**Kick-off memo: candle-hunting robot**

The college robotics team needs a small wheeled robot that drives itself through a walled model house, finds a burning candle and puts it out, for the yearly fire-fighting contest. Afterwards it goes on display, so visitors should be able to see its mechanism at work. We build one a year.

**What it must do**
- Fit within 310 x 310 x 270 mm high, wires included, and weigh no more than 2 kg.
- Work indoors on level floors, in corridors 460 mm wide, at 0.2 m/s or more.
- Set off in any new direction within 1 s while its body keeps facing the same way. The team navigates by keeping known walls on known sides.
- Sense walls on all four sides, and the white lines at the doors.
- Put out a flame 150 to 200 mm above the floor from within 300 mm, with at least 3 s of discharge. The contest gives a bonus for any means other than blown air.
- Stay on its wheels when the extinguisher fires.
- Be recharged with extinguishing agent in 5 minutes with hand tools, without disturbing the wheels' setting.
- Run for half an hour on a charge, at 8 W on average, and stop dead by one switch reached from above.

**What it must use**
- The course's controller board: 68.6 x 53.3 mm, 7 to 12 V.
- The packs we already charge: 11.1 V, 1.0 Ah, 70 x 26 x 20 mm.

**Cost and workshop**
Bought parts and stock should stay under 500 dollars. Student hours are not charged. We are a prototype and model-making workshop. There is no money for moulds or dies, and students assemble with hand tools, so alignment has to come from the parts and not from skill.

# The design

**Loads at the 2 kg limit**

I size for the full 2 kg, or 20 N. Tyres with a grip of 0.8 can push sideways with 16 N in all. Pulling away at 1.5 m/s², with 0.5 m/s² more for rolling drag, takes 2 x 2 = 4 N. On wheels of 34.5 mm radius, shared by three, that is 0.046 N m each.

**Changing direction without turning the body**

Two driven wheels and a castor are cheapest, but they steer by turning the body. Three omni wheels keep the body's heading only while their speeds match, and any mismatch turns it. I choose a synchro drive: three wheels on vertical swivels, always parallel. To yaw, such a body must drag at least one tyre sideways, so grip resists unequal motors. Three wheels also all touch the floor without springs.

Swivels that turn ±90 degrees, with wheels that reverse, cover every direction. That limit lets plain leads reach the motors without slip rings. One central motor could drive all wheels, but needs bevel gears and a second belt. Instead each swivel carries a 6 V plastic gearmotor. I allow it 0.09 N m, a quarter of its stall torque, against the 0.046 needed. Its 78 rpm gives 0.28 m/s. Metal gearmotors with encoders would take much of the 500 dollars, so distance comes from the wall sensors.

**The tread under its swivel**

With the motor centred on the swivel axis, the wheel would stand 16.3 mm to one side. Steering against a held gearbox would then take up to 16 x 0.0163 = 0.26 N m. I put the tread on the axis and the motor beside it. The 7.6 mm tyre only scrubs on the spot: 16 N x 1.9 mm = 0.03 N m for all three wheels. One standard servo, with 0.36 N m at stall, of which I allow 0.12 in steady use, is enough.

**Keeping three wheels parallel**

Three steering servos would cost more and agree only as well as their potentiometers. One servo with a belt ties the wheels together. The belt is a double-sided GT2, 360 mm long, on 16-tooth pulleys. The servo works its outer face and the swivels its inner face, so all three turn alike. An idler wraps it 142 degrees round the servo's pulley: 142/360 x 16 = 6.3 teeth. At stall the belt pulls 0.36/0.0051 = 71 N, so the servo's pulley also runs on a brass post.

For setting, a 3 mm pin through each motor carrier and the middle deck holds the wheel parallel while its pulley is locked. No skill is needed.

**Swivel bearings in see-through decks**

Visitors should see the belt and swivels, so the decks are clear. Acrylic laser-cuts cleanly, where polycarbonate chars and aluminium hides the works. The decks are 203.2 mm across, which just covers the corners of the flame sensor hoods.

Each aluminium shaft runs in a flanged bearing in the middle deck and another in the top deck, 27.8 mm apart. The 16 N of grip acts 117 mm below the lower bearings: 16 x 117/27.8 = 67 N on the top deck. That is 22 N a bearing if shared equally, and 42 N if one tyre takes 10 N. The lower bearing then takes 42 + 10 = 52 N. That is light for ball bearings with static ratings above 400 N, and presses the acrylic with 52/(16 x 3.9) = 0.8 N/mm², so no housings are needed. The 5 mm sheet takes the whole 3.9 mm of bearing behind the flange. The robot's weight passes from the middle deck through three screwed-on plates to the lower bearings' flanges.

Both decks' seats are reamed from one jig, and two spigoted pillars line the decks up. Lower bearings are bonded to their shafts and upper ones slide, so no press is needed.

**A gas shot at flame height**

A fan loses the bonus, and water sits badly above open boards. A CO2 tyre inflator with a 16 g cartridge is cheap and dry. With the cartridge above the head, the stack would reach 148 + 54 + 76 = 278 mm, over the limit, and it would spit liquid. Hung neck up through the two upper decks, it ends 12 mm above the lower deck and puts the nozzle at 182 mm.

A second standard servo winds a cord on a 13 mm drum to pull the trigger: 0.36 N m over 6.9 mm gives 52 N at stall. A micro servo on the same drum gives 23 N. The valve's pull is not specified, so I take the larger.

**Not rocking over**

I estimate 1.4 kg, with the centre of mass 120 mm high and 21 mm ahead of the rear wheels. The front wheel lifts at 13.7 x 21/182 = 1.6 N on the nozzle, or at 1.7 m/s². A 0.4 mm jet at 57 bar gives 5.7 x 0.126 x 1.25 = 0.9 N of recoil. In a room at 30 °C the cartridge reaches 72 bar, for 7.2 x 0.126 x 1.25 = 1.1 N. A 0.5 mm jet would then give 7.2 x 0.196 x 1.25 = 1.8 N and lift the wheel. As the margin is thin, the door-line sensor's post at the rear rim ends in a screw head 6 mm above the floor. It catches the robot after about 5 degrees. The controller ramps the wheels.

**Walls, lines and flame**

Infrared rangers of 40 to 300 mm look left, right, back and forward. The front one sits well inside the rim, so its blind range ends before the rim. Four hooded phototransistors tell roughly where the flame is, and a sensor on a micro servo sweeps 180 degrees across the front.

**Power and leads**

All six drives at stall and the sensors take 3 x 0.7 + 2 x 0.8 + 0.6 + 0.16 = 4.5 A, so a 6 V, 5 A converter feeds them. It sits with the motor bridges on a shield over the controller. A full pack gives 3 x 4.2 = 12.6 V, over the board's 12 V, so two silicon diodes on the shield take 1.4 V off the board's feed. Motor leads are knotted at a lug beside each swivel axis, so steering hardly moves them. Most leads from below rise through a 15 mm hole in each upper deck. Sensor plugs have four ways with a key, so none fits a 6 V servo header.

**Making one**

Decks and bearing plates are laser-cut. Carriers, brackets, hoods and battery fence are printed in ABS, with nut pockets and screw pilots in the shape. Shafts, pillars, post and nozzle are turned, and the inflator's clamps are sawn from stock angle. None of it needs tooling beyond jigs.

**Building and reloading**

Shafts, bearings and plates go into the middle deck first, then hoods, pillars, pulleys and brackets. The belt is laid slack before the top deck comes down. The post is tightened once the servo has centred it, and then the idler tensions the belt. Wheel modules go on from below and are pinned and set. The lower deck passes up over them, and boards and battery follow.

To reload, two dome nuts come off, the leads above are pushed aside, the cord slips from its hook, and the inflator lifts out with its clamps and cartridge. Nothing in the steering is touched.

**Check against the brief**

- Size: met, about 205 x 204 x 217 mm over the leads, of 310 x 310 x 270 mm. It passes the 460 mm corridor.
- Mass: met on the 1.4 kg estimate, against 2 kg.
- Speed: met, 0.28 m/s unloaded and about 0.27 against rolling drag, where 0.2 is asked.
- New direction: met, 180/315 = 0.57 s unloaded, and about 0.62 s against the tyres' scrub. With 0.27/1.5 = 0.18 s to stop first, that is 0.80 s of the 1 s allowed.
- Constant heading: to be tested. Nothing measures yaw, so slips add up. If they spoil the navigation, a gyro must be added; none is in the model yet.
- Walls: met on four sides, but the left, right and rear rangers read falsely within about 30 mm of the rim. The controller must keep walls farther off, or these rangers must move inboard.
- Door lines: to be tested.
- Flame: the nozzle's 182 mm lies within the 150 to 200 mm band. Whether the jet covers the whole band, its reach at 300 mm and the valve's pull are to be tested; so fine a jet may cost reach. A 0.5 mm jet would first need more weight on the front wheel. Discharge met by calculation: 16 g at 2 g/s is 8 s.
- Bonus for not blowing air: met.
- Staying on its wheels: to be tested. The recoil is 0.9 N at 20 °C and 7.2 x 0.126 x 1.25 = 1.1 N at 30 °C, against 1.6 N, on an estimated mass. The two front diagonals have no skid and tip at about 15 degrees.
- Reloading in 5 minutes: to be tested. The wheels' setting is untouched.
- Half an hour: met, 11.1 Wh/8 W = 1.4 h, if the 8 W holds.
- Stop switch: one toggle on the top deck cuts every drive. How far the wheels coast, and whether the valve's spring closes it against the unpowered servo, are to be tested. If the wheels run on, the motors need a braking circuit; if the valve stays open, its trigger needs a stronger return spring.
- Controller and pack: both fit. The voltage is met: on a full charge the two diodes bring the board's feed to 12.6 - 1.4 = 11.2 V, and at the converter's 9.3 V cut-off they still leave 7.9 V.
- Visible mechanism: met.
- Cost: not costed, so the 500 dollars are not shown to hold; a priced parts list is due before release. The single steering servo, plastic gearmotors and tyre inflator keep the cost down.

The main trade-off is aiming. Steering never turns the body, so the nozzle is aimed by driving sideways, and a candle close to the wall behind the robot may be out of reach. For such a candle the controller sets the wheels fore and aft and turns the body, by driving the rear wheels against each other and dragging the front tyre. That tyre carries 13.7 x 21/88 = 3.3 N and drags with 0.8 x 3.3 = 2.6 N, so each rear motor gives 2.6 x 88/101 x 0.0345 = 0.08 N m, against 0.37 at stall. The turn is to be tested, and it costs the known heading. How to regain that, from the walls or by a gyro, is still open.

design.py (build123d, millimetres) builds the pieces and their assembly, and ends with product, the parts list, where each made piece names the folder of its shop programs. Its other words: bodies: what moves as one, the first standing still; joins: how the copies of a body hold; joints: a tree, each at 0 in the pose drawn; couples: gears, screws, belts and cables; rolls: how it runs on the floor; cables: drawn only; order: each copy with the way it comes from, and how far; show: about six seconds of the product at work; along: threaded on before the wire is fixed; in_place: wound, tied or threaded where it sits; yearly: how many are made in a year; spec: the ratings, loads, sizes and flows of such a product; drives: what moves each axis; tolerances: datums, sizes and fits that matter, by piece. Part 1 of 3:

FILE: design.py
"""Synchro-drive fire-fighting robot: three steered wheels under three clear acrylic decks, with a CO2 extinguisher."""
import math

from build123d import *


# Decks. Angles round the deck count from the front (-y) toward +x.
DECK_D, DECK_T = 203.2, 5
LOWER_Z, MIDDLE_Z, TOP_Z = 55, 113, 143
LOWER_FACE, MIDDLE_FACE, TOP_FACE = LOWER_Z + DECK_T, MIDDLE_Z + DECK_T, TOP_Z + DECK_T
WELL_R, WELL_CIRCLE, WELL_TIP_R = 49.5, 65, 1
DECK_HOLE, M3_CLEAR, M2_CLEAR, TAPPING_PILOT = 3.6, 3.4, 2.2, 2.3
CARTRIDGE_HOLE = 24
LOOM_HOLE, LOOM_AT = 15, (26, 6)
LEAD_HOLE, FRONT_LEAD_AT = 9, (63, -27)
SCANNER_LEAD_AT, MOTOR_LEAD_AT, SWITCH_LEAD_AT = (-2, -75), (68, 0), (52, 66)
WASHER_T, WIDE_WASHER_T, NUT_T = 0.5, 0.8, 2.4
NUT_POCKET, NUT_GRIP = 1.2, 5.45  # nuts are pushed into hexagon pockets in the printed pieces

# Swivels. Both bearing seats are reamed in the decks themselves. The lower bearing's flange lies between middle deck and plate, and takes the weight; the upper one floats.
SWIVEL_CIRCLE, SWIVEL_ANGLES = 58.5, (0, 120, 240)
WHEEL_HEADING, SWIVEL_SWING = 45, 90
LOWER_BORE, LOWER_D, LOWER_FLANGE, UPPER_BORE, UPPER_D, UPPER_FLANGE, BEARING_W = 8, 16, 18, 6, 13, 15, 5  # F688 and F686 bearings
BEARING_RING_T, BALL_R = 1.2, 1
FLANGE_T, END_PLAY, LEDGE_D, LEAD_IN, RECESS_D, RECESS_DEPTH = 1.1, 0.5, 14.4, 0.3, 18.6, 1.2
PLATE_D, PLATE_SCREW_R, PLATE_SCREW_ANGLES = 41, 15, (60, 180, 300)
PLATE_TURNS = (0, 120, 205)  # no screw head lies under the belt
SHAFT_D, SHAFT_Z, SHAFT_TOP, SHAFT_CHAMFER = 10, 92, 147, 0.3
# The bearings are not pressed, so they keep their play: the lower one is bonded on its seat with retaining compound, before it meets the acrylic.
G6 = -0.008  # the middle of this band: a sliding fit for bearings, pulley and pillars
SEAT_D, JOURNAL_D, SEAT_Z = LOWER_BORE + G6, UPPER_BORE + G6, MIDDLE_FACE + FLANGE_T - BEARING_W
CROSS_Z, SLEEVE_D, SLEEVE_L, SHIM_D, SHIM_T = 96, 10, 6, 8, 0.3
# A 3 mm pin through carrier and middle deck holds each wheel parallel while its pulley is locked, from the rim, by two set screws in a relief of the shaft.
TIMING_HOLE, TIMING_R, TIMING_ANGLE = 3.1, 17, 45
SET_SCREW_Z, SET_SCREW_L, SET_SCREW_ANGLES, RELIEF_D, RELIEF_L = 137, 3, (-45, 45), 5.6, 3

# Two spigoted pillars set the top deck's bearing seats over the middle deck's
PILLARS, PILLAR_D, PILLAR_L, PILLAR_HOLE, SPIGOT_L = [(36, -56), (-12, 92.5)], 10, TOP_Z - MIDDLE_FACE, 6, 4.5
SPIGOT_D, PILLAR_THREAD_L, PILLAR_DRILL_L, TAP_DRILL = PILLAR_HOLE + G6, 8.5, 10.5, 2.5

# Belt: GT2, double-sided, 180 teeth, over four pulleys and an idler of 16 teeth. The idler wraps it 142 degrees round the servo's pulley: six teeth in mesh.
BELT_PITCH, BELT_W, BELT_CORE, TOOTH_R, TOOTH_H = 2, 6, 0.5, 0.55, 0.75
PULLEY_TEETH, PULLEY_D, PULLEY_FACE, PULLEY_FLANGE, PULLEY_L = 16, 13, 7, 1, 16
PULLEY_Z = SEAT_Z + BEARING_W + SLEEVE_L
FACE_Z = PULLEY_Z + PULLEY_FLANGE
BELT_Z = FACE_Z + (PULLEY_FACE - BELT_W) / 2
PITCH_R = PULLEY_TEETH * BELT_PITCH / math.tau
# The idler's slide is clamped from below; its slots give 3.3 of slack to fit the belt and 1.8 to take up.
IDLER_AT, IDLER_FLANGE, IDLER_L, IDLER_SPACER_L = (-28, 3.2), 0.8, 9.2, 2
SLIDE_W, SLIDE_T, SLIDE_HOLES, SLIDE_HEADING, SLIDE_TRAVEL = 10, 5, (14, 28), 190, (-3, 1.5)
# The servo's pulley stands on a post: it holds the belt's bight before the top deck comes down, and shares the belt's pull with the servo.
POST_D, POST_PIN, POST_PIN_L, POST_STUD, POST_STUD_L, POST_THREAD_L, POST_PLAY = 8, 3, 8, 3, 9, 6, 0.05
POST_HOLE = 4.5  # the post floats in it until the servo's spline has centred the pulley, and is then clamped from below
POST_H, SERVO_PULLEY_HUB = FACE_Z - END_PLAY - MIDDLE_FACE, 3

# Wheel modules: the wheel's axis is y, the motor stands behind it
TYRE_D, RIM_D, WHEEL_W, WEB_T, FACE_STEP = 69, 65, 7.6, 2.8, 1
TYRE_BORE = 63.5  # stretched onto the rim
WINDOWS, WINDOW_RADII, WINDOW_ARC, WINDOW_ANGLE, HUB_HOLE_R = 5, (18.5, 26.5), 35, 65, 9.5
AXLE_Z, AXLE_D, AXLE_FLATS, AXLE_END = TYRE_D / 2, 7, 4.8, -1
MOTOR_W, MOTOR_T, MOTOR_Y, MOTOR_NOSE, GEARBOX_L, MOTOR_L = 22.5, 18.6, 7, 11.2, 37, 64
MOTOR_HOLES, MOTOR_HOLE_Z, CAN_D, CAN_FLATS = 17.5, AXLE_Z + 20.6, 20, 15.4
CARRIER_W, CARRIER_WALL, CARRIER_Z, CARRIER_TOP, CARRIER_BACK = 29, 3, 21, 107, MOTOR_Y + MOTOR_T + 3
HEAD_D, HEAD_T, BOSS_D, BOSS_Z, BOSS_FLAT = 40, 7, 25, 90, 11.5
RIB_TAPER = (48, 65)
LUG, LUG_Y = (8, 3, 7), 3  # the motor leads are knotted behind the lug
TIE_Z, TIE_W, TIE_T = 72, 2.5, 1

# Flame sensor hoods, which also space the two upper decks
HOOD_W, HOOD_DEPTH, HOOD_H, HOOD_CIRCLE, HOOD_ANGLES = 25.4, 20, TOP_Z - MIDDLE_FACE, 90.8, (30, 120, 240, 330)
MOUTH_W, MOUTH_H = 18, 16
HOOD_BACK, EYE_D = 4, 5
HOOD_FLOOR = (HOOD_H - MOUTH_H) / 2

# Range sensor brackets, which carry the lower deck
BRACKET_W, BRACKET_L, BRACKET_H, BRACKET_FLANGE, BRACKET_WEB = 19, 39, MIDDLE_Z - LOWER_FACE, 5, 15
BRACKET_X, BRACKET_Y, BRACKET_SCREW_Y, BRACKET_PIN = 75.5, -55, 7, (3, 34)
REAR_BRACKET_Y, RANGER_POCKET, PILOT_DEPTH = 77.5, 6.4, 9.5
RANGER_L, RANGER_W, RANGER_BASE, RANGER_EARS, RANGER_EAR_T, RANGER_HOLES, RANGER_Y = 29.5, 13, 6.3, 44.5, 1.5, 37, 27
# The front ranger hangs under the middle deck and looks past the front wheel; the rim lies beyond its 40 mm of blind range.
HANGER_AT, HANGER_L, HANGER_T, HANGER_HEAD, HANGER_SCREWS, HANGER_DROP = (40, -23.5), 49, 10, (30, 11), 22, 25.5
# The line sensor's post stands at the rear rim. Its screw head, 6 mm over the floor, is the skid that catches the robot if it rocks back by 5 degrees.
LINE_POST_AT, LINE_POST_L, LINE_LEAD_AT, LINE_LEAD_HOLE = (0, 94), 40, (12, 92), 5

# Standard servos, both upside down on the top deck
SERVO_L, SERVO_W, SERVO_AXIS, SERVO_BASE, SERVO_GEARS, SERVO_TAB, SERVO_TABS_L = 40, 20, 10, 29, 7.5, 2.5, 55
SERVO_HOLES, SERVO_CASE_SCREWS, SERVO_BOSS, SERVO_SPLINE = (10, 49.5), (15, 35), 9, 13
SPLINE_D, SPLINE_TEETH, SPLINE_DEPTH = 5.9, 25, 3.5  # 25T servo spline
STEER_AT, TRIGGER_SERVO_AT = (-27, 15.5), (-30, 54.5)
DRUM_D, DRUM_CORE, DRUM_H, DRUM_FLANGE, DRUM_GROOVE, KNOT_R, CORD_D = 20, 13, 5.5, 1, 2, 8, 0.8
CORD_Z = TOP_FACE - SERVO_SPLINE + SPLINE_DEPTH - DRUM_FLANGE - DRUM_GROOVE / 2

# Micro servo and flame scanner
MICRO_AT, MICRO_L, MICRO_W, MICRO_OFFSET, MICRO_HOLES = (2, -89), 22.5, 12, -5.5, 28
MICRO_BASE, MICRO_TAB, MICRO_GEARS, MICRO_SPLINE_TOP, MICRO_SPLINE = 18.4, 2.5, 8.5, 13, 4.8
# The board's eye is at its short end and its tail swings inboard, so that it stays inside the deck's rim all through the scan.
HORN_TOP, HORN_T, HORN_HOLE, SCANNER_L, SCANNER_W, SCANNER_NOSE, SCANNER_OFFSET = 158.4, 1.5, 13, 29, 16, 4.5, 4
SCANNER_HEADING, SCAN_SWING = -12, 180

# Extinguisher
INFLATOR_W, INFLATOR_L, INFLATOR_TOP, OUTLET_Y, NOZZLE_Z = 22, 25, 202, -18, 182
NOZZLE_D, NOZZLE_L, NOZZLE_TIP, NOZZLE_CONE, NOZZLE_BORE = 15, 8, 11, 2.5, 5.5
# A jet at the nozzle's inner end meters the gas to 2 g a second at 57 bar: the recoil is 0.9 N, and 1.1 N at 72 bar in a warm room, where 1.6 N lift the front wheel and the skid holds 5 N.
JET_D, JET_L, DRILL_POINT = 0.4, 1.2, 118
NOZZLE_THREAD, NOZZLE_PITCH, NOZZLE_SHANK, NOZZLE_RELIEF, NOZZLE_RELIEF_L = 10, 1, 12, 8.4, 2  # the thread stands at the cartridge's pressure, and is sealed with PTFE tape
CARTRIDGE_D, CARTRIDGE_L, CARTRIDGE_TOP, CARTRIDGE_THREAD = 22, 88, 160, 9.525  # 16 g, 3/8-24
ANGLE_FOOT, ANGLE_H, ANGLE_T, ANGLE_FRONT, ANGLE_L, ANGLE_FOOT_L, ANGLE_CORNER = 20, 15, 4, -41, 61, 18, 3.5
# To reload, the servo pays out cord, two dome nuts come off their studs, and the inflator lifts out with its angles and cartridge; the cord's loop slips off the arm's hook.
ANGLE_SCREW = (25, -32)
ANGLE_HOLE = 3.6  # room round the studs for the angles to spring as they clamp
BOLTS = [(15.5, 152), (-24.5, 158)]  # y and z: one screw behind the inflator and one ahead of it draw the angles against its sides, with 0.15 N m each
TRIGGER_W, TRIGGER_Y, TRIGGER_SCREW_Z = 18, -22, 153
PIVOT_Y, PIVOT_Z, TRIGGER_T, TRIGGER_PULL = -16, 169.5, 3, 8
ARM_W, ARM_T, ARM_TOP, ARM_KNEE, ARM_FOOT, HOOK_W, HOOK_Z = 13.6, 3, 158, 141.5, 133.5, 3, 137.5
HOOK_X = -ARM_W / 2 - 1.5 * HOOK_W

BATTERY, BATTERY_AT, STRAP_W, STRAP_T = (20, 70, 26), (9, 59), 12, 1.5
FENCE_ROOM, FENCE_WALL, FENCE_H, FENCE_RAIL, FENCE_LUG, FENCE_LUG_AT = (24, 70.6), 2, 18, 5, (8, 3), (-18, 22)  # end stops for the pack
BATTERY_PLUG, BATTERY_PLUG_AT = (10, 7, 16), (80, 40, 187)
SWITCH_AT, SWITCH_D = (36, 76), 6
STRIP, STRIP_AT, STRIP_ANGLE = (40, 14, 1.5), (-58, 21.5), 52

# Boards: Arduino Uno outline, holes and socket rows, from the front left corner
BOARD_W, BOARD_L, BOARD_T, BOARD_CORNER, BOARD_AT, SPACER_L = 53.3, 68.6, 1.6, 2, (39.5, -18.6), 5
CONTROLLER_HOLES = [(7.62, 2.56), (35.56, 2.56), (2.54, 54.63)]
PIN_PITCH, PIN_D, PIN_L, PIN_TAIL, PIN_HOLE, SOCKET_H, HEADER_H, PLUG_H = 2.54, 0.7, 11.5, 3, 1, 8.5, 2.5, 14
# Two-storey pin strips keep the terminals' pins 2 mm over the controller's programming header, and the shield 2.5 mm over its USB shell.
STACK_H, TERMINAL_PIN, ICSP_AT, USB_H = 2 * HEADER_H, 4.5, (27.94, 3.7), 11
BUMPERS, BUMPER_D = [(38, 63.5), (7.8, 63.5)], 8  # on the controller's two sockets: they take the screwdriver's push on the rear terminals
LONG_ROWS, SHORT_ROW = [(2.54, 31.77), (50.8, 13.99), (50.8, 35.83)], (2.54, 11.45)
TERMINAL_PITCH, TERMINAL_HOLE, TERMINAL_FRONT, TERMINAL_BACK, TERMINAL_H, TERMINAL_ENTRY = 3.5, 1.2, 4.5, 3.1, 9, 3.2
FRONT_TERMINAL, REAR_TERMINAL, HOOD_TERMINAL, BATTERY_TERMINAL = (21, 5.5, 0), (21, 63, 180), (45, 16, -90), (37, 53, 180)
SERVO_HEADERS = [(5.08, 45.5), (5.08, 49.5), (26.5, 25)]
DIODE, DIODES_AT = (4.4, 2.6, 2.3), [(9, 22.9), (15.5, 22.9)]  # in series in the controller's feed: a full pack's 12.6 V is over its 12 V
SENSOR_HEADERS = [(47, 48.4 + 3.6 * k) for k in range(6)]
# A sensor's plug has four ways: 5 V, key, signal, ground. Its header has no pin at the key, where the plug is blanked, so it fits neither a 6 V servo header nor its own reversed.
# A servo's three-way plug, pushed onto a sensor's header, gets no supply on its middle contact.
SERVO_WAYS, SENSOR_WAYS, SENSOR_KEY = 3, 4, 2
CONTROLLER_Z = TOP_FACE + SPACER_L
SHIELD_Z = CONTROLLER_Z + BOARD_T + SOCKET_H + STACK_H
SHIELD_FACE = SHIELD_Z + BOARD_T

UP = (Align.CENTER, Align.CENTER, Align.MIN)
DOWN = (Align.CENTER, Align.CENTER, Align.MAX)
FLIP, FORWARD = Rot(180, 0, 0), Rot(90, 0, 0)


def polar(radius, angle, about=(0, 0)):
    return about[0] + radius * math.sin(math.radians(angle)), about[1] - radius * math.cos(math.radians(angle))


def row(count, pitch):
    return [((k - (count - 1) / 2) * pitch, 0) for k in range(count)]


def spot(place, x=0, y=0, z=0):
    return tuple((place * Pos(x, y, z)).position)


SWIVELS = [polar(SWIVEL_CIRCLE, a) for a in SWIVEL_ANGLES]
MODULES = [Pos(*s) * Rot(0, 0, WHEEL_HEADING) for s in SWIVELS]
PLATE_SCREWS = [polar(PLATE_SCREW_R, a + b, s) for s, a in zip(SWIVELS, PLATE_TURNS) for b in PLATE_SCREW_ANGLES]
TIMING_HOLES = [polar(TIMING_R, WHEEL_HEADING + TIMING_ANGLE, s) for s in SWIVELS]
PULLEYS = [Pos(*s, PULLEY_Z) * Rot(0, 0, a) for s, a in zip(SWIVELS, SWIVEL_ANGLES)]
SLIDE = Pos(*IDLER_AT, MIDDLE_FACE) * Rot(0, 0, SLIDE_HEADING)
SLIDE_SCREWS = [spot(SLIDE, x)[:2] for x in SLIDE_HOLES]
HOOD_SCREWS = [polar(HOOD_CIRCLE, a) for a in HOOD_ANGLES]
HOODS = [Pos(*s, MIDDLE_FACE) * Rot(0, 0, a) for s, a in zip(HOOD_SCREWS, HOOD_ANGLES)]
BRACKETS = [Pos(-BRACKET_X, BRACKET_Y, LOWER_FACE), Pos(BRACKET_X, BRACKET_Y, LOWER_FACE), Pos(BRACKET_L / 2, REAR_BRACKET_Y, LOWER_FACE) * Rot(0, 0, 90)]
BRACKET_SIDES = (-1, 1, 1)
BRACKET_SCREWS = [spot(b, 0, BRACKET_SCREW_Y)[:2] for b in BRACKETS]
BRACKET_PINS = [spot(b, -side * BRACKET_PIN[0], BRACKET_PIN[1])[:2] for b, side in zip(BRACKETS, BRACKET_SIDES)]
RANGERS = [b * Plane((side * (BRACKET_W / 2 - RANGER_POCKET), RANGER_Y, BRACKET_H / 2), (0, 0, 1), (side, 0, 0)).location for b, side in zip(BRACKETS, BRACKET_SIDES)]
RANGERS += [Plane((*HANGER_AT, MIDDLE_Z - HANGER_DROP), (0, 0, -1), (0, -1, 0)).location]
HANGER_PINS = [(HANGER_AT[0] + x, HANGER_AT[1] + HANGER_T / 2) for x, _ in row(2, HANGER_SCREWS)]
FENCE_LUGS = [(FENCE_LUG_AT[0], side * FENCE_LUG_AT[1]) for side in (-1, 1)]
FENCE_SCREWS = [(BATTERY_AT[0] + x, BATTERY_AT[1] + y) for x, y in FENCE_LUGS]
SERVOS = [Pos(*STEER_AT, TOP_FACE) * FLIP, Pos(*TRIGGER_SERVO_AT, TOP_FACE) * Rot(0, 180, 0)]
SERVO_MIDDLE = SERVO_L / 2 - SERVO_AXIS
SERVO_SCREWS = [spot(s, i * SERVO_HOLES[0] / 2, SERVO_MIDDLE + j * SERVO_HOLES[1] / 2)[:2] for s in SERVOS for i in (-1, 1) for j in (-1, 1)]
MICRO_SCREWS = [(MICRO_AT[0] + MICRO_OFFSET + x, MICRO_AT[1]) for x, _ in row(2, MICRO_HOLES)]
SCANNER = Pos(*MICRO_AT, HORN_TOP) * Rot(0, 0, SCANNER_HEADING)
ANGLE_SCREWS = [(side * ANGLE_SCREW[0], ANGLE_SCREW[1]) for side in (-1, 1)]
BOARD_SCREWS = [(BOARD_AT[0] + x, BOARD_AT[1] + y) for x, y in CONTROLLER_HOLES]
TERMINALS = [(FRONT_TERMINAL, 5), (REAR_TERMINAL, 5), (HOOD_TERMINAL, 8), (BATTERY_TERMINAL, 2)]
HEADERS = SERVO_HEADERS + SENSOR_HEADERS


def on_shield(x, y, angle=0):
    return Pos(BOARD_AT[0] + x, BOARD_AT[1] + y, SHIELD_FACE) * Rot(0, 0, angle)


def pins(x, y, angle, count, pitch, key=None):
    """The pins of a connector on the shield, first to last; way number key has none."""
    return [spot(Pos(x, y) * Rot(0, 0, angle), *p)[:2] for way, p in enumerate(row(count, pitch), 1) if way != key]


STRIP_PINS = [p for at in LONG_ROWS for p in pins(*at, 90, 8, PIN_PITCH)] + pins(*SHORT_ROW, 90, 6, PIN_PITCH)
HEADER_PINS = [p for at in SERVO_HEADERS for p in pins(*at, 0, SERVO_WAYS, PIN_PITCH)] + [p for at in SENSOR_HEADERS for p in pins(*at, 0, SENSOR_WAYS, PIN_PITCH, SENSOR_KEY)]


# ---------------------------------------------------------------- made pieces


def make_lower_deck():
    with BuildPart() as deck:
        with BuildSketch() as plan:
            Circle(DECK_D / 2)
            with Locations(*[polar(WELL_CIRCLE, a) for a in SWIVEL_ANGLES]):
                Circle(WELL_R, mode=Mode.SUBTRACT)
            fillet([v for v in plan.vertices() if any(abs(math.dist((v.X, v.Y), polar(WELL_CIRCLE, a)) - WELL_R) < 0.01 for a in SWIVEL_ANGLES) and abs(math.hypot(v.X, v.Y) - DECK_D / 2) < 0.01], WELL_TIP_R)
            with Locations(*BRACKET_SCREWS, *BRACKET_PINS, LINE_POST_AT):
                Circle(DECK_HOLE / 2, mode=Mode.SUBTRACT)
            with Locations(LINE_LEAD_AT):
                Circle(LINE_LEAD_HOLE / 2, mode=Mode.SUBTRACT)
        extrude(amount=DECK_T)
    return deck.part


def make_middle_deck():
    with BuildPart() as deck:
        with BuildSketch():
            Circle(DECK_D / 2)
            Circle(CARTRIDGE_HOLE / 2, mode=Mode.SUBTRACT)
            with Locations(LOOM_AT):
                Circle(LOOM_HOLE / 2, mode=Mode.SUBTRACT)
            with Locations(MOTOR_LEAD_AT):
                Circle(LEAD_HOLE / 2, mode=Mode.SUBTRACT)
            with Locations(*PLATE_SCREWS, *HOOD_SCREWS, *BRACKET_SCREWS, *BRACKET_PINS, *HANGER_PINS):
                Circle(DECK_HOLE / 2, mode=Mode.SUBTRACT)
            with Locations(STEER_AT):
                Circle(POST_HOLE / 2, mode=Mode.SUBTRACT)
            with Locations(*TIMING_HOLES):
                Circle(TIMING_HOLE / 2, mode=Mode.SUBTRACT)
            with Locations(Pos(*IDLER_AT) * Rot(0, 0, SLIDE_HEADING)), Locations(*[(x + sum(SLIDE_TRAVEL) / 2, 0) for x in SLIDE_HOLES]):
                SlotCenterToCenter(SLIDE_TRAVEL[1] - SLIDE_TRAVEL[0], DECK_HOLE, mode=Mode.SUBTRACT)
        extrude(amount=DECK_T)
        for places, d in ((SWIVELS, LOWER_D), (PILLARS, PILLAR_HOLE)):
            with Locations(*[Pos(*s, DECK_T) for s in places]):
                CounterSinkHole(d / 2, d / 2 + LEAD_IN, counter_sink_angle=90)
    return deck.part


def make_top_deck():
    with BuildPart() as deck:
        with BuildSketch(mode=Mode.PRIVATE) as centre:
            Circle(CARTRIDGE_HOLE / 2)
            with Locations((ARM_W / 2 + 1, TRIGGER_Y + 1)):
                RectangleRounded(ARM_W + 2, -TRIGGER_Y, 1, align=(Align.MAX, Align.MIN))
                RectangleRounded(ARM_W + 2 + 2 * HOOK_W, ARM_T + 4, 1, align=(Align.MAX, Align.MIN))
        with BuildSketch():
            Circle(DECK_D / 2)
            add(centre.sketch, mode=Mode.SUBTRACT)
            with Locations(LOOM_AT):
                Circle(LOOM_HOLE / 2, mode=Mode.SUBTRACT)
            with Locations(FRONT_LEAD_AT, SCANNER_LEAD_AT, SWITCH_LEAD_AT):
                Circle(LEAD_HOLE / 2, mode=Mode.SUBTRACT)
            with Locations(SWITCH_AT):
                Circle(SWITCH_D / 2 + 0.2, mode=Mode.SUBTRACT)
            with Locations(*HOOD_SCREWS, *SERVO_SCREWS, *FENCE_SCREWS):
                Circle(DECK_HOLE / 2, mode=Mode.SUBTRACT)
            with Locations(*ANGLE_SCREWS, *BOARD_SCREWS):
                Circle(1.5, mode=Mode.SUBTRACT)  # M3
            with Locations(*[spot(servo, 0, SERVO_MIDDLE)[:2] for servo in SERVOS]):
                RectangleRounded(SERVO_W + 0.6, SERVO_L + 0.6, 1, mode=Mode.SUBTRACT)
            with Locations((MICRO_AT[0] + MICRO_OFFSET, MICRO_AT[1])):
                RectangleRounded(MICRO_L + 0.6, MICRO_W + 0.6, 1, mode=Mode.SUBTRACT)
            with Locations(*MICRO_SCREWS):
                Circle(M2_CLEAR / 2, mode=Mode.SUBTRACT)
            with Locations(BATTERY_AT), GridLocations(BATTERY[0] + DECK_HOLE, 1, 2, 1):
                SlotCenterToCenter(STRAP_W + 1, DECK_HOLE, rotation=90, mode=Mode.SUBTRACT)
        extrude(amount=DECK_T, dir=(0, 0, 1))
        for places, d in ((SWIVELS, UPPER_D), (PILLARS, PILLAR_HOLE)):
            with Locations(*[Pos(*s) * FLIP for s in places]):
                CounterSinkHole(d / 2, d / 2 + LEAD_IN, counter_sink_angle=90)
    return deck.part


def make_bearing_plate():
    with BuildPart() as plate:
        with BuildSketch():
            Circle(PLATE_D / 2)
            Circle(LEDGE_D / 2, mode=Mode.SUBTRACT)
            with Locations(*[polar(PLATE_SCREW_R, a) for a in PLATE_SCREW_ANGLES]):
                Circle(DECK_HOLE / 2, mode=Mode.SUBTRACT)
        extrude(amount=DECK_T)
        Cylinder(RECESS_D / 2, RECESS_DEPTH, align=UP, mode=Mode.SUBTRACT)
    return plate.part


def drill_point(d):
    return d / 2 / math.tan(math.radians(DRILL_POINT / 2))


def make_deck_pillar():
    """The origin is its middle; both ends are alike, tapped M3."""
    r, spigot, shoulder, end, c = PILLAR_D / 2, SPIGOT_D / 2, PILLAR_L / 2, PILLAR_L / 2 + SPIGOT_L, SHAFT_CHAMFER
    tapped, drilled = end - PILLAR_THREAD_L, end - PILLAR_DRILL_L
    with BuildPart() as pillar:
        with BuildSketch(Plane.XZ):
            Polygon((0, 0), (r, 0), (r, shoulder - c), (r - c, shoulder), (spigot, shoulder), (spigot, end - c), (spigot - c, end), (1.5, end), (1.5, tapped),
                    (TAP_DRILL / 2, tapped), (TAP_DRILL / 2, drilled), (0, drilled - drill_point(TAP_DRILL)), align=None)
        revolve(axis=Axis.Z)
        mirror(about=Plane.XY)
    return pillar.part


def make_pulley_post():
    """It stands on z = 0, with its M3 stud below."""
    r, pin, stud, top, c = POST_D / 2, POST_PIN / 2, POST_STUD / 2, POST_H + POST_PIN_L, SHAFT_CHAMFER
    with BuildPart() as post:
        with BuildSketch(Plane.XZ):
            Polygon((0, -POST_STUD_L), (stud - c, -POST_STUD_L), (stud, c - POST_STUD_L), (stud, 0), (r, 0), (r, POST_H), (pin, POST_H), (pin, top - c), (pin - c, top), (0, top), align=None)
        revolve(axis=Axis.Z)
    return post.part


def make_idler_slide():
    """The origin is the idler's axis; all three holes are tapped M3."""
    with BuildPart() as slide:
        with BuildSketch():
            with Locations((SLIDE_HOLES[-1] / 2, 0)):
                SlotCenterToCenter(SLIDE_HOLES[-1], SLIDE_W)
            with Locations((0, 0), *[(x, 0) for x in SLIDE_HOLES]):
                Circle(1.5, mode=Mode.SUBTRACT)
        extrude(amount=SLIDE_T)
    return slide.part


def make_sensor_hood():
    with BuildPart() as hood:
        Box(HOOD_W, HOOD_DEPTH, HOOD_H, align=UP)
        with BuildSketch(Plane.XZ.offset(HOOD_DEPTH / 2)), Locations((0, HOOD_H / 2)):
            Rectangle(MOUTH_W, MOUTH_H)
        extrude(amount=HOOD_BACK - HOOD_DEPTH, mode=Mode.SUBTRACT)
        with BuildSketch(Plane.XZ), Locations((0, HOOD_H / 2)):
            Circle(EYE_D / 2 + 0.1)
        extrude(amount=-HOOD_DEPTH, mode=Mode.SUBTRACT)
        with BuildSketch(Plane.XY.offset(HOOD_H / 2)):
            RegularPolygon(NUT_GRIP / 2, 6, major_radius=False)
        extrude(amount=MOUTH_H / 2 + NUT_POCKET, both=True, mode=Mode.SUBTRACT)
        Hole(M3_CLEAR / 2)
    return hood.part


def sensor_bracket(side):
    """A channel whose body takes an upright ranger in its outer face; side is -1 for the left, 1 for the right."""
    floor = Plane((side * (BRACKET_W / 2 - RANGER_POCKET), RANGER_Y, BRACKET_H / 2), (0, 0, 1), (side, 0, 0))
    with BuildPart() as bracket:
        with BuildSketch(Plane.YZ) as section:
            Rectangle(BRACKET_L, BRACKET_H, align=Align.MIN)
            with Locations((0, BRACKET_FLANGE)):
                Rectangle(BRACKET_WEB, BRACKET_H - 2 * BRACKET_FLANGE, align=Align.MIN, mode=Mode.SUBTRACT)
            fillet(section.vertices().group_by(Axis.X)[1], 2)
        extrude(amount=BRACKET_W / 2, both=True)
        with BuildSketch(floor):
            Rectangle(RANGER_L + 0.8, RANGER_W + 0.8)
            SlotOverall(RANGER_EARS + 0.8, 8.3)
            Rectangle(11, RANGER_W + 2, align=(Align.CENTER, Align.MAX))
        extrude(amount=RANGER_POCKET, mode=Mode.SUBTRACT)
        with Locations(floor), Locations(*row(2, RANGER_HOLES)):
            Hole(TAPPING_PILOT / 2, PILOT_DEPTH)
        with BuildSketch(Plane.XY.offset(BRACKET_H / 2)), Locations((0, BRACKET_SCREW_Y)):
            RegularPolygon(NUT_GRIP / 2, 6, major_radius=False)
        extrude(amount=BRACKET_H / 2 - BRACKET_FLANGE + NUT_POCKET, both=True, mode=Mode.SUBTRACT)
        with Locations((0, BRACKET_SCREW_Y, 0)):
            Hole(M3_CLEAR / 2)
        with Locations((-side * BRACKET_PIN[0], BRACKET_PIN[1])), Locations(Pos(0, 0, BRACKET_H), FLIP):
            Hole(TAPPING_PILOT / 2, PILOT_DEPTH)
    return bracket.part


def make_left_sensor_bracket():
    return sensor_bracket(-1)


def make_right_sensor_bracket():
    return sensor_bracket(1)


def make_front_sensor_bracket():
    """A tee that hangs from z = 0, with the ranger on its face at y = 0."""
    with BuildPart() as bracket:
        with BuildSketch(Plane.XZ) as tee:
            Rectangle(*HANGER_HEAD, align=(Align.CENTER, Align.MAX))
            Rectangle(RANGER_W, HANGER_L, align=(Align.CENTER, Align.MAX))
            fillet(tee.vertices().group_by(Axis.Y)[0] + tee.vertices().group_by(Axis.Y)[1], 2)
            with Locations((0, -HANGER_DROP)), GridLocations(1, RANGER_HOLES, 1, 2):
                Circle(TAPPING_PILOT / 2, mode=Mode.SUBTRACT)
        extrude(amount=-HANGER_T)
        with Locations((0, HANGER_T / 2)), Locations(*row(2, HANGER_SCREWS)):
            Hole(TAPPING_PILOT / 2, PILOT_DEPTH)
    return bracket.part


def make_battery_fence():
    """Two end walls joined by low rails; the strap passes inside the rails."""
    width, length = FENCE_ROOM
    with BuildPart() as fence:
        with BuildSketch():
            RectangleRounded(width + 2 * FENCE_WALL, length + 2 * FENCE_WALL, FENCE_WALL)
        extrude(amount=FENCE_H)
        with BuildSketch(Plane.YZ):
            Polygon((-length / 2 + FENCE_H - FENCE_RAIL, FENCE_RAIL), (length / 2 - FENCE_H + FENCE_RAIL, FENCE_RAIL), (length / 2, FENCE_H), (-length / 2, FENCE_H), align=None)
        extrude(amount=width, both=True, mode=Mode.SUBTRACT)
        with BuildSketch(), Locations(*FENCE_LUGS):
            with Locations((FENCE_LUG[0] / 2, 0)):
                SlotCenterToCenter(FENCE_LUG[0], FENCE_LUG[0])
            Circle(M3_CLEAR / 2, mode=Mode.SUBTRACT)
        extrude(amount=FENCE_LUG[1])
        Box(width, length, FENCE_H, align=UP, mode=Mode.SUBTRACT)
    return fence.part


def make_motor_carrier():
    with BuildPart() as carrier:
        with BuildSketch(Plane.XY.offset(CARRIER_TOP)):
            Circle(HEAD_D / 2)
            Rectangle(HEAD_D, CARRIER_BACK, align=(Align.CENTER, Align.MIN))
            with Locations(polar(TIMING_R, TIMING_ANGLE)):
                Circle(TIMING_HOLE / 2, mode=Mode.SUBTRACT)
        extrude(amount=-HEAD_T)
        # The back wall runs out to both sides as ribs, with slots for the cable tie.
        with BuildSketch(Plane.XZ.offset(-CARRIER_BACK)):
            Polygon((CARRIER_W / 2, RIB_TAPER[0]), (HEAD_D / 2, RIB_TAPER[1]), (HEAD_D / 2, CARRIER_TOP), (-HEAD_D / 2, CARRIER_TOP), (-HEAD_D / 2, RIB_TAPER[1]), (-CARRIER_W / 2, RIB_TAPER[0]), align=None)
            with Locations((0, TIE_Z)), Locations(*row(2, CARRIER_W + 2 * TIE_T)):
                Rectangle(2 * TIE_T, TIE_W + 1, mode=Mode.SUBTRACT)
        extrude(amount=CARRIER_WALL)
        with BuildSketch(Plane.XY.offset(CARRIER_Z)), Locations((0, MOTOR_Y)):
            Rectangle(CARRIER_W, CARRIER_BACK - MOTOR_Y, align=(Align.CENTER, Align.MIN))
            Rectangle(CARRIER_W - 2 * CARRIER_WALL, MOTOR_T, align=(Align.CENTER, Align.MIN), mode=Mode.SUBTRACT)
        extrude(amount=CARRIER_TOP - HEAD_T - CARRIER_Z)
        with BuildSketch(Plane.XY.offset(BOSS_Z)):
            Circle(BOSS_D / 2)
            with Locations((0, -BOSS_FLAT)):
                Rectangle(BOSS_D, BOSS_D, align=(Align.CENTER, Align.MAX), mode=Mode.SUBTRACT)
        extrude(amount=CARRIER_TOP - HEAD_T - BOSS_Z)
        with BuildSketch(Plane.XZ.offset(-LUG_Y)), Locations((0, BOSS_Z - LUG[2] / 2)):
            Rectangle(LUG[0], LUG[2])
            Circle(M3_CLEAR / 2, mode=Mode.SUBTRACT)
        extrude(amount=LUG[1] / 2, both=True)
        with Locations((0, 0, CARRIER_TOP)):
            CounterSinkHole(SHAFT_D / 2 + 0.1, SHAFT_D / 2 + 0.7, CARRIER_TOP - SHAFT_Z, 90)
        with BuildSketch(Plane.XZ.offset(BOSS_FLAT)), Locations((0, CROSS_Z)):
            Circle(M3_CLEAR / 2)
        extrude(amount=-BOSS_FLAT - SHAFT_D, mode=Mode.SUBTRACT)
        with BuildSketch(Plane.XZ.offset(-CARRIER_BACK)):
            with Locations((0, AXLE_Z)):
                Circle(AXLE_D / 2 + 0.5)
            with Locations((0, MOTOR_HOLE_Z)), Locations(*row(2, MOTOR_HOLES)):
                Circle(M3_CLEAR / 2)
        extrude(amount=CARRIER_WALL, mode=Mode.SUBTRACT)
        with BuildSketch(Plane.XZ.offset(-CARRIER_BACK)), Locations((0, MOTOR_HOLE_Z)), Locations(*row(2, MOTOR_HOLES)):
            RegularPolygon(2.9, 6, major_radius=False, rotation=90)  # M3 nut
        extrude(amount=NUT_POCKET, mode=Mode.SUBTRACT)
    return carrier.part


def shaft_profile():
    """Radius and height of the shaft's outline, from the top down."""
    c = SHAFT_CHAMFER
    steps = [(JOURNAL_D / 2, SHAFT_TOP, PULLEY_Z - END_PLAY), (SEAT_D / 2, PULLEY_Z - END_PLAY, SEAT_Z), (SHAFT_D / 2, SEAT_Z, SHAFT_Z + 2 * c)]
    return [p for r, top, foot in steps for p in ((r - c, top), (r, top - c), (r, foot))] + [(SHAFT_D / 2 - 2 * c, SHAFT_Z)]


def shaft_relief():
    """The band in which the set screws' burrs stay clear of the pulley's bore, from the top down."""
    top, foot, ramp = SET_SCREW_Z + RELIEF_L / 2, SET_SCREW_Z - RELIEF_L / 2, 2 * SHAFT_CHAMFER
    return [(JOURNAL_D / 2, top + ramp), (RELIEF_D / 2, top), (RELIEF_D / 2, foot), (JOURNAL_D / 2, foot - ramp)]


def make_swivel_shaft():
    with BuildPart() as shaft:
        with BuildSketch(Plane.XZ):
            Polygon((0, SHAFT_TOP), *shaft_profile(), (0, SHAFT_Z), align=None)
            Polygon(*shaft_relief(), align=None, mode=Mode.SUBTRACT)
        revolve(axis=Axis.Z)
        with Locations(Plane.XZ), Locations((0, CROSS_Z)):
            Hole(1.5)  # M3
    return shaft.part


def inflator_angle(hand, hole):
    """Stock angle with its heel on the y axis; the foot is left at -y on the right one (hand 1), at +y on the left."""
    with BuildPart() as angle:
        with BuildSketch(Plane.XZ.offset(-hand * ANGLE_FRONT)):
            Rectangle(ANGLE_FOOT, ANGLE_T, align=Align.MIN)
            Rectangle(ANGLE_T, ANGLE_H, align=Align.MIN)
        extrude(amount=ANGLE_L, dir=(0, hand, 0))
        with BuildSketch(), Locations((ANGLE_T + ANGLE_FOOT, hand * (ANGLE_FRONT + ANGLE_FOOT_L + ANGLE_L / 2))):
            RectangleRounded(2 * ANGLE_FOOT, ANGLE_L, ANGLE_CORNER)
        extrude(amount=ANGLE_T, mode=Mode.SUBTRACT)
        with Locations((ANGLE_SCREW[0] - INFLATOR_W / 2, hand * ANGLE_SCREW[1])):
            Hole(ANGLE_HOLE / 2)
        with Locations(Plane.YZ), Locations(*[(hand * y, z - TOP_FACE) for y, z in BOLTS]):
            Hole(hole / 2)
    return angle.part


def make_left_inflator_angle():
    return inflator_angle(-1, 3)  # tapped M3


def make_right_inflator_angle():
    return inflator_angle(1, M3_CLEAR)


def make_nozzle():
    r, bore, thread, relief = NOZZLE_D / 2, NOZZLE_BORE / 2, NOZZLE_THREAD / 2, NOZZLE_RELIEF / 2
    web = JET_L - NOZZLE_SHANK
    with BuildPart() as nozzle:
        with BuildSketch(Plane.XZ):
            Polygon((bore, NOZZLE_L), (NOZZLE_TIP / 2, NOZZLE_L), (r, NOZZLE_L - NOZZLE_CONE), (r, 0), (relief, 0), (relief, -NOZZLE_RELIEF_L), (thread, -NOZZLE_RELIEF_L),
                    (thread, thread - relief - NOZZLE_SHANK), (relief, -NOZZLE_SHANK), (0, -NOZZLE_SHANK), (0, web), (bore, web + drill_point(NOZZLE_BORE)), align=None)
        revolve(axis=Axis.Z)
        Hole(JET_D / 2)
    return nozzle.part


def make_trigger_arm():
    """Flat, with y up the trigger and the origin at its screw."""
    top, knee, foot, gullet = (z - TRIGGER_SCREW_Z for z in (ARM_TOP, ARM_KNEE, ARM_FOOT, HOOK_Z - CORD_D))
    side, inner, outer = ARM_W / 2, HOOK_X + HOOK_W / 2, HOOK_X - HOOK_W / 2
    with BuildPart() as arm:
        with BuildSketch() as blank:
            # The hook stands aside, so that it and the cord pass the cartridge.
            Polygon((side, top), (-side, top), (-side, gullet), (inner, gullet), (inner, knee), (outer, knee), (outer, foot), (-side, foot), (side, knee), align=None)
            fillet(blank.vertices(), 1)
            Circle(1.5, mode=Mode.SUBTRACT)  # M3
        extrude(amount=ARM_T)
    return arm.part


def make_rubber_strip():
    with BuildPart() as strip:
        with BuildSketch():
            RectangleRounded(*STRIP[:2], 1)
        extrude(amount=STRIP[2])
    return strip.part


def make_motor_shield():
    with BuildPart() as board:
        with BuildSketch():
            RectangleRounded(BOARD_W, BOARD_L, BOARD_CORNER, align=Align.MIN)
            with Locations(*STRIP_PINS, *HEADER_PINS):
                Circle(PIN_HOLE / 2, mode=Mode.SUBTRACT)
            with Locations(*[p for at, ways in TERMINALS for p in pins(*at, ways, TERMINAL_PITCH)]):
                Circle(TERMINAL_HOLE / 2, mode=Mode.SUBTRACT)
        extrude(amount=BOARD_T)
    return board.part


# ---------------------------------------------------------------- bought: fasteners and bearings


def pan_screw(d, length, head=None, point=None):
    """ISO 7045, or a tapping screw with a point of that length."""
    head_d, head_h = head or {2: (4, 1.6), 3: (5.6, 2.4)}[d]
    with BuildPart() as screw:
        with BuildSketch(Plane.XZ) as section:
            Polygon((0, head_h), (head_d / 2, head_h), (head_d / 2, 0), (d / 2, 0), (d / 2, (point or 0.12 * d) - length), ((0.1 if point else 0.38) * d, -length), (0, -length), align=None)
            fillet(section.vertices().group_by(Axis.Y)[-1].sort_by(Axis.X)[-1], head_h / 2)
        revolve(axis=Axis.Z)
        with BuildSketch(Plane.XY.offset(head_h)):
            Rectangle(d, d / 4)
            Rectangle(d / 4, d)
        extrude(amount=-head_h / 2, mode=Mode.SUBTRACT)
    return screw.part


def tapping_screw(d, length):
    return pan_screw(d, length, {2.2: (4.2, 1.8), 2.9: (5.5, 2.4)}[d], 0.8 * d)


def make_set_screw():
    with BuildPart() as screw:
        Cylinder(1.5, SET_SCREW_L, align=DOWN)
        chamfer(screw.edges().filter_by(GeomType.CIRCLE).sort_by(Axis.Z)[0], 0.35)
        with BuildSketch():
            RegularPolygon(0.75, 6, major_radius=False)
        extrude(amount=-1.2, mode=Mode.SUBTRACT)
    return screw.part


def hexagon(d, flats, height):
    """A nut or a tapped post."""
    with BuildPart() as nut:
        with BuildSketch():
            RegularPolygon(flats / 2, 6, major_radius=False)
            Circle(d / 2, mode=Mode.SUBTRACT)
        extrude(amount=height)
    return nut.part


def make_lock_nut():
    with BuildPart() as nut:
        add(hexagon(3, 5.5, NUT_T))
        Cylinder(2.6, 4, align=UP)
        Hole(1.5)
    return nut.part


def make_dome_nut():
    with BuildPart() as nut:
        add(hexagon(3, 5.5, NUT_T))
        with Locations((0, 0, NUT_T)):
            Cylinder(2.6, 3.6, align=UP)
        fillet(nut.edges().sort_by(Axis.Z)[-1], 2.4)
        Cylinder(1.5, 3.6, align=UP, mode=Mode.SUBTRACT)
    return nut.part


def ring(bore, outside, height):
    with BuildPart() as part:
        Cylinder(outside / 2, height, align=UP)
        Hole(bore / 2)
    return part.part


def bearing_rings(bore, outside, flange):
    """The inner and outer ring of a flanged ball bearing."""
    pitch, split = (bore + outside) / 4, bore / 2 + BEARING_RING_T
    with BuildPart() as inner:
        Cylinder(split, BEARING_W, align=UP)
        with Locations((0, 0, BEARING_W / 2)):
            Torus(pitch, BALL_R)  # the balls as one ring
        Hole(bore / 2)
    with BuildPart() as outer:
        Cylinder(outside / 2, BEARING_W, align=UP)
        Cylinder(flange / 2, FLANGE_T, align=UP)
        with Locations((0, 0, BEARING_W / 2)):
            Torus(pitch, BALL_R + 0.03, mode=Mode.SUBTRACT)
        Hole(split + 0.1)
    return inner.part, outer.part


# ---------------------------------------------------------------- bought: drive


def axle_section(play=0):
    with BuildSketch() as section:
        Circle(AXLE_D / 2 + play)
        Rectangle(2 * AXLE_D, AXLE_FLATS + 2 * play, mode=Mode.INTERSECT)
    return section.sketch


def make_wheel():
    """z points to its outer face."""
    face = WHEEL_W / 2 - FACE_STEP
    with BuildPart() as wheel:
        with BuildSketch(Plane.XZ):
            Polygon((0, face), (11, face), (12, WHEEL_W / 2), (14, WHEEL_W / 2), (15, face), (RIM_D / 2 - 4, face), (RIM_D / 2 - 3, WHEEL_W / 2), (RIM_D / 2, WHEEL_W / 2),
                    (RIM_D / 2, -WHEEL_W / 2), (RIM_D / 2 - 2, -WHEEL_W / 2), (RIM_D / 2 - 2, face - WEB_T), (5.5, face - WEB_T), (5.5, 1 - MOTOR_Y), (0, 1 - MOTOR_Y), align=None)
        revolve(axis=Axis.Z)
        with BuildSketch(mode=Mode.PRIVATE) as window:
            Circle(WINDOW_RADII[1])
            Circle(WINDOW_RADII[0], mode=Mode.SUBTRACT)
            Polygon((0, 0), polar(RIM_D, 90 - WINDOW_ARC / 2), polar(RIM_D, 90 + WINDOW_ARC / 2), align=None, mode=Mode.INTERSECT)
            fillet(window.vertices(), 1)
            with Locations((HUB_HOLE_R, 0)):
                Circle(1.4)
        with BuildSketch(), PolarLocations(0, WINDOWS):
            add(window.sketch)
        extrude(amount=WHEEL_W, both=True, mode=Mode.SUBTRACT)
        extrude(Pos(0, 0, -AXLE_END) * axle_section(), -MOTOR_Y - 1, mode=Mode.SUBTRACT)
        Hole(1.3)
    return wheel.part


def make_tyre():
    with BuildPart() as tyre:
        Cylinder(TYRE_D / 2, WHEEL_W)
        fillet(tyre.edges().filter_by(GeomType.CIRCLE), 1.2)
        Hole(TYRE_BORE / 2)
    return tyre.part


def make_gearbox():
    """Right-angle plastic gearmotor: the origin is the output's axis on the front face, y runs to the motor, z to the wheel."""
    with BuildPart() as case:
        with BuildSketch() as side:
            with Locations((0, -MOTOR_NOSE)):
                Rectangle(MOTOR_W, GEARBOX_L, align=(Align.CENTER, Align.MIN))
            fillet(side.vertices().group_by(Axis.Y)[0], 5)
        extrude(amount=-MOTOR_T)
        with BuildSketch(Plane((0, GEARBOX_L - MOTOR_NOSE, -MOTOR_T / 2), (1, 0, 0), (0, 1, 0))):
            Circle(MOTOR_W / 2)
            Rectangle(MOTOR_W, MOTOR_T, mode=Mode.INTERSECT)
            add(can_section(), mode=Mode.SUBTRACT)
        extrude(amount=11)
        Hole(AXLE_D / 2 + 0.05)
        with Locations((0, MOTOR_HOLE_Z - AXLE_Z)), Locations(*row(2, MOTOR_HOLES)):
            Hole(1.6)
    return case.part


def can_section():
    with BuildSketch() as section:
        Circle(CAN_D / 2)
        Rectangle(CAN_D, CAN_FLATS, mode=Mode.INTERSECT)
    return section.sketch


def make_motor_can():
    length = MOTOR_L - GEARBOX_L - 2
    with BuildPart() as can:
        extrude(can_section(), length)
        with Locations((0, 0, length)):
            Cylinder(3, 2, align=UP)
            with Locations(*row(2, 14)):
                Box(0.5, 2, 2.5, align=UP)
    return can.part


def make_motor_output():
    with BuildPart() as output:
        Cylinder(AXLE_D / 2, MOTOR_T + 2, align=DOWN)
        extrude(axle_section(), MOTOR_Y - AXLE_END)
        with Locations((0, 0, MOTOR_Y - AXLE_END)):
            Hole(0.85, 7)
    return output.part


def pulley_teeth():
    with BuildSketch() as teeth:
        Circle(PITCH_R - BELT_CORE / 2)
        with PolarLocations(PITCH_R - BELT_CORE / 2 - TOOTH_H + TOOTH_R, PULLEY_TEETH):
            Circle(TOOTH_R + 0.05, mode=Mode.SUBTRACT)
    return teeth.sketch


def make_swivel_pulley():
    hub = PULLEY_FLANGE + PULLEY_FACE
    with BuildPart() as pulley:
        Cylinder(PULLEY_D / 2, PULLEY_FLANGE, align=UP)
        extrude(pulley_teeth(), hub)
        with Locations((0, 0, hub)):
            Cylinder(PULLEY_D / 2, PULLEY_L - hub, align=UP)
        Hole(UPPER_BORE / 2)
        with Locations(*[Rot(0, 0, a) * Pos(0, 0, SET_SCREW_Z - PULLEY_Z) * FORWARD for a in SET_SCREW_ANGLES]):
            Cylinder(1.5, PULLEY_D, align=UP, mode=Mode.SUBTRACT)  # M3
    return pulley.part


def make_idler():
    with BuildPart() as idler:
        extrude(pulley_teeth(), PULLEY_FACE / 2, both=True)
        with Locations(*[(0, 0, z) for z, _ in row(2, PULLEY_FACE + IDLER_FLANGE)]):
            Cylinder(PULLEY_D / 2, IDLER_FLANGE)
        Hole(2.3)
    return idler.part


def spline(diameter, teeth):
    """The serrated outline of a servo's output."""
    with BuildSketch() as outline:
        Polygon(*[polar(diameter / 2 - 0.25 * (k % 2), 180 * k / teeth) for k in range(2 * teeth)], align=None)
    return outline.sketch


def make_servo_pulley():
    """z runs away from the servo, from the mouth of the spline socket."""
    with BuildPart() as pulley:
        extrude(pulley_teeth(), TOP_FACE - SERVO_SPLINE + SPLINE_DEPTH - FACE_Z)
        Cylinder(PULLEY_D / 2, SERVO_PULLEY_HUB, align=UP)
        extrude(spline(SPLINE_D, SPLINE_TEETH), SPLINE_DEPTH, mode=Mode.SUBTRACT)
        Hole(POST_PIN / 2 + POST_PLAY)
    return pulley.part


def make_cord_drum():
    """A servo winch spool; z runs away from the servo, from the mouth of the spline socket."""
    with BuildPart() as drum:
        Cylinder(DRUM_CORE / 2, DRUM_H, align=UP)
        with Locations((0, 0, 0), (0, 0, DRUM_FLANGE + DRUM_GROOVE)):
            Cylinder(DRUM_D / 2, DRUM_FLANGE, align=UP)
        extrude(spline(SPLINE_D, SPLINE_TEETH), SPLINE_DEPTH, mode=Mode.SUBTRACT)
        Hole(1.6)
        with Locations((0, KNOT_R, DRUM_H)):
            Hole(1, DRUM_H - DRUM_FLANGE - DRUM_GROOVE / 2)  # the cord goes from the groove through this, and is knotted outside
    return drum.part


BELT_WHEELS = [(Vector(s), 1) for s in SWIVELS] + [(Vector(STEER_AT), -1), (Vector(IDLER_AT), 1)]


def belt_spans(offset):
    """The free spans, anticlockwise, offset outward from the pitch line. The servo's pulley bears on the outer face."""
    spans = []
    for (a, hand_a), (b, hand_b) in zip(BELT_WHEELS, BELT_WHEELS[1:] + BELT_WHEELS[:1]):
        lean = math.degrees(math.asin((hand_a - hand_b) * PITCH_R / (b - a).length))
        out = (b - a).normalized().rotate(Axis.Z, lean - 90)
        spans.append((a + out * (hand_a * PITCH_R + offset), b + out * (hand_b * PITCH_R + offset)))
    return spans


def belt_line(offset):
    spans = belt_spans(offset)
    with BuildLine() as line:
        for (start, end), (following, _) in zip(spans, spans[1:] + spans[:1]):
            Line(start, end)
            TangentArc(end, following, tangent=end - start)
    return Face(line.wire())

def make_belt():
    with BuildPart() as belt:
        with BuildSketch():
            add(belt_line(BELT_CORE / 2))
            add(belt_line(-BELT_CORE / 2), mode=Mode.SUBTRACT)
            # Teeth stand on both faces of the free spans; those in mesh are left off
            for start, end in belt_spans(0):
                way = end - start
                with Locations(Pos((start + end) / 2) * Rot(0, 0, math.degrees(math.atan2(way.Y, way.X)))), Locations(*row(max(int(way.length / BELT_PITCH) - 3, 1), BELT_PITCH)):
                    SlotOverall(BELT_CORE + 2 * TOOTH_H, 2 * TOOTH_R, rotation=90)
        extrude(amount=BELT_W)
    return belt.part


def band(width, depth, thickness, height):
    """A strap or tie, closed round a rectangle."""
    with BuildPart() as loop:
        with BuildSketch():
            RectangleRounded(width + 2 * thickness, depth + 2 * thickness, thickness)
            Rectangle(width, depth, mode=Mode.SUBTRACT)
        extrude(amount=height / 2, both=True)
    return loop.part


# ---------------------------------------------------------------- bought: servos


def make_servo_case():
    """The origin is the output's axis at the gear side of the tabs; the case runs toward +y."""
    with BuildPart() as case:
        with BuildSketch(Plane.XY.offset(-SERVO_BASE)), Locations((0, SERVO_MIDDLE)):
            RectangleRounded(SERVO_W, SERVO_L, 1.5)
        extrude(amount=SERVO_BASE + SERVO_GEARS)
        with BuildSketch(), Locations((0, SERVO_MIDDLE)):
            RectangleRounded(SERVO_W - 2, SERVO_TABS_L, 1.5)
            with GridLocations(*SERVO_HOLES, 2, 2):
                Circle(DECK_HOLE / 2, mode=Mode.SUBTRACT)
        extrude(amount=-SERVO_TAB)
        Cylinder(6.5, SERVO_BOSS, align=UP)
        with BuildSketch(Plane.XY.offset(6 - SERVO_BASE), Plane.XY.offset(-6)), Locations((0, SERVO_MIDDLE)):
            Rectangle(SERVO_W + 1, SERVO_L + 1)
            RectangleRounded(SERVO_W - 0.5, SERVO_L - 0.5, 1.3, mode=Mode.SUBTRACT)
        extrude(amount=0.3, mode=Mode.SUBTRACT)
        with Locations((0, -SERVO_AXIS, 4 - SERVO_BASE)):
            Box(6, 3, 3.5)
        with Locations(Pos(0, SERVO_MIDDLE, -SERVO_BASE) * FLIP), GridLocations(*SERVO_CASE_SCREWS, 2, 2):
            CounterBoreHole(1, 2.1, 1.4, 13)
        with Locations((0, 0, SERVO_BOSS)):
            Hole(3.05, SERVO_BOSS)
    return case.part


def make_servo_output():
    with BuildPart() as output:
        Cylinder(3, SERVO_BOSS, align=UP)
        extrude(spline(SPLINE_D, SPLINE_TEETH), SERVO_SPLINE)
        with Locations((0, 0, SERVO_SPLINE)):
            Hole(1.5, 7)  # M3
    return output.part


def make_micro_servo_case():
    """The origin is the output's axis at the gear side of the tabs."""
    with BuildPart() as case:
        with BuildSketch(Plane.XY.offset(-MICRO_BASE)), Locations((MICRO_OFFSET, 0)):
            RectangleRounded(MICRO_L, MICRO_W, 0.8)
        extrude(amount=22.7)
        with BuildSketch(), Locations((MICRO_OFFSET, 0)):
            RectangleRounded(MICRO_HOLES + 4.4, MICRO_W - 0.4, 0.8)
            with Locations(*row(2, MICRO_HOLES)):
                Circle(M2_CLEAR / 2, mode=Mode.SUBTRACT)
        extrude(amount=-MICRO_TAB)
        with BuildSketch():
            Circle(MICRO_W / 2 - 0.4)
            with Locations((-6.5, 0)):
                Circle(2.8)
        extrude(amount=MICRO_GEARS)
        with BuildSketch(Plane.XY.offset(4 - MICRO_BASE), Plane.XY.offset(-4.5)), Locations((MICRO_OFFSET, 0)):
            Rectangle(MICRO_L + 1, MICRO_W + 1)
            RectangleRounded(MICRO_L - 0.4, MICRO_W - 0.4, 0.6, mode=Mode.SUBTRACT)
        extrude(amount=0.3, mode=Mode.SUBTRACT)
        with Locations((0, 0, MICRO_GEARS)):
            Hole(MICRO_SPLINE / 2 + 0.1, MICRO_GEARS - 2)
    return case.part


def make_micro_servo_output():
    with BuildPart() as output:
        with Locations((0, 0, 2)):
            Cylinder(MICRO_SPLINE / 2 + 0.05, MICRO_GEARS - 2, align=UP)
        extrude(Pos(0, 0, MICRO_GEARS) * spline(MICRO_SPLINE, 20), MICRO_SPLINE_TOP - MICRO_GEARS)
        with Locations((0, 0, MICRO_SPLINE_TOP)):
            Hole(1, 5)  # M2
    return output.part


def make_servo_horn():
    socket = TOP_Z + MICRO_SPLINE_TOP - HORN_TOP
    with BuildPart() as horn:
        Cylinder(3.3, 3.5 - socket, align=DOWN)
        with BuildSketch(), Locations((HORN_HOLE / 2, 0)):
            SlotCenterToCenter(HORN_HOLE, 5)
        extrude(amount=-HORN_T)
        extrude(Pos(0, 0, socket) * spline(MICRO_SPLINE, 20), -4, mode=Mode.SUBTRACT)
        with Locations((0, 0), (HORN_HOLE, 0)):
            Hole(M2_CLEAR / 2)
    return horn.part


# ---------------------------------------------------------------- bought: extinguisher


def make_inflator():
    """In the robot's own frame: the cartridge screws in from below, the outlet points forward."""
    with BuildPart() as head:
        with BuildSketch(Plane.YZ) as side:
            with Locations((0, TOP_FACE)):
                Rectangle(INFLATOR_L, INFLATOR_TOP - TOP_FACE, align=(Align.CENTER, Align.MIN))
            fillet(side.vertices().group_by(Axis.Y)[-1], INFLATOR_L / 2 - 1)
        extrude(amount=INFLATOR_W / 2, both=True)
        fillet([e for f in head.faces().filter_by(Axis.X) for e in f.edges() if e.center().Z > TOP_FACE + 1], 2)
        with BuildSketch(Plane.XZ), Locations((0, NOZZLE_Z)):
            Circle(NOZZLE_D / 2 + 1.5)
        extrude(amount=-OUTLET_Y)
        with BuildSketch(Plane.YZ), Locations((PIVOT_Y + 3, PIVOT_Z)):
            SlotCenterToCenter(6, 5)
        extrude(amount=TRIGGER_W / 2 - 2.2, both=True)
        with Locations(Plane.YZ), Locations((PIVOT_Y, PIVOT_Z)):
            Cylinder(1.5, TRIGGER_W)
        with Locations(Plane.XZ.offset(-OUTLET_Y)), Locations((0, NOZZLE_Z)):
            Hole(NOZZLE_THREAD / 2, NOZZLE_SHANK + 2)
        with Locations((0, 0, TOP_FACE)):
            Hole(CARTRIDGE_THREAD / 2, CARTRIDGE_TOP - TOP_FACE)
    return head.part


def make_trigger():
    back = TRIGGER_Y + TRIGGER_T
    with BuildPart() as trigger:
        with BuildSketch(Plane.YZ):
            Polygon((TRIGGER_Y, TOP_FACE + 1), (back + ARM_T, TOP_FACE + 1), (PIVOT_Y, PIVOT_Z - 3), (PIVOT_Y, PIVOT_Z + 3), (TRIGGER_Y, PIVOT_Z + 3), align=None)
            with Locations((PIVOT_Y, PIVOT_Z)):
                Circle(3)
                Circle(1.55, mode=Mode.SUBTRACT)
        extrude(amount=TRIGGER_W / 2, both=True)
        fillet(trigger.edges().filter_by(Axis.Y).group_by(Axis.Z)[0], 4)
        with Locations((0, back, PIVOT_Z)):
            Box(TRIGGER_W - 4, 20, 60, align=(Align.CENTER, Align.MIN, Align.CENTER), mode=Mode.SUBTRACT)
        with Locations(Plane.XZ), Locations((0, TRIGGER_SCREW_Z)):
            Hole(1.6)  # drilled for the arm's screw
    return trigger.part


def make_cartridge():
    r, neck = CARTRIDGE_D / 2, CARTRIDGE_THREAD / 2
    with BuildPart() as cartridge:
        with BuildSketch(Plane.XZ) as section:
            with BuildLine():
                Polyline((r, r - CARTRIDGE_L), (r, -26), (neck, -15), (neck, 0), (0, 0), (0, -CARTRIDGE_L))
                TangentArc((0, -CARTRIDGE_L), (r, r - CARTRIDGE_L), tangent=(1, 0))
            make_face()
            fillet([v for v in section.vertices() if v.Y == -26], 12)
        revolve(axis=Axis.Z)
    return cartridge.part


# ---------------------------------------------------------------- bought: sensors and electrics


def make_ranger():
    """z is the line of sight, from its back."""
    with BuildPart() as ranger:
        Box(RANGER_L, RANGER_W, RANGER_BASE, align=UP)
        with BuildSketch():
            SlotOverall(RANGER_EARS, 7.5)
            with Locations(*row(2, RANGER_HOLES)):
                Circle(1.6, mode=Mode.SUBTRACT)
        extrude(amount=RANGER_EAR_T)
        Box(RANGER_L, 8.4, 12.5, align=UP)
        with BuildSketch(Plane.XY.offset(12.5)):
            with Locations((-10, 0)):
                Circle(3)
            with Locations((6, 0)):
                RectangleRounded(14, 6, 1)
        extrude(amount=-1, mode=Mode.SUBTRACT)
    return ranger.part


def block(size, radius):
    with BuildPart() as part:
        Box(*size, align=UP)
        fillet(part.edges(), radius)
    return part.part


def make_ranger_plug():
    with BuildPart() as plug:
        Box(10, 6, 5, align=(Align.CENTER, Align.MAX, Align.MIN))
        with Locations((0, -6, 0.3)):
            Box(8, 2.5, 4.4, align=(Align.CENTER, Align.MAX, Align.MIN))
    return plug.part
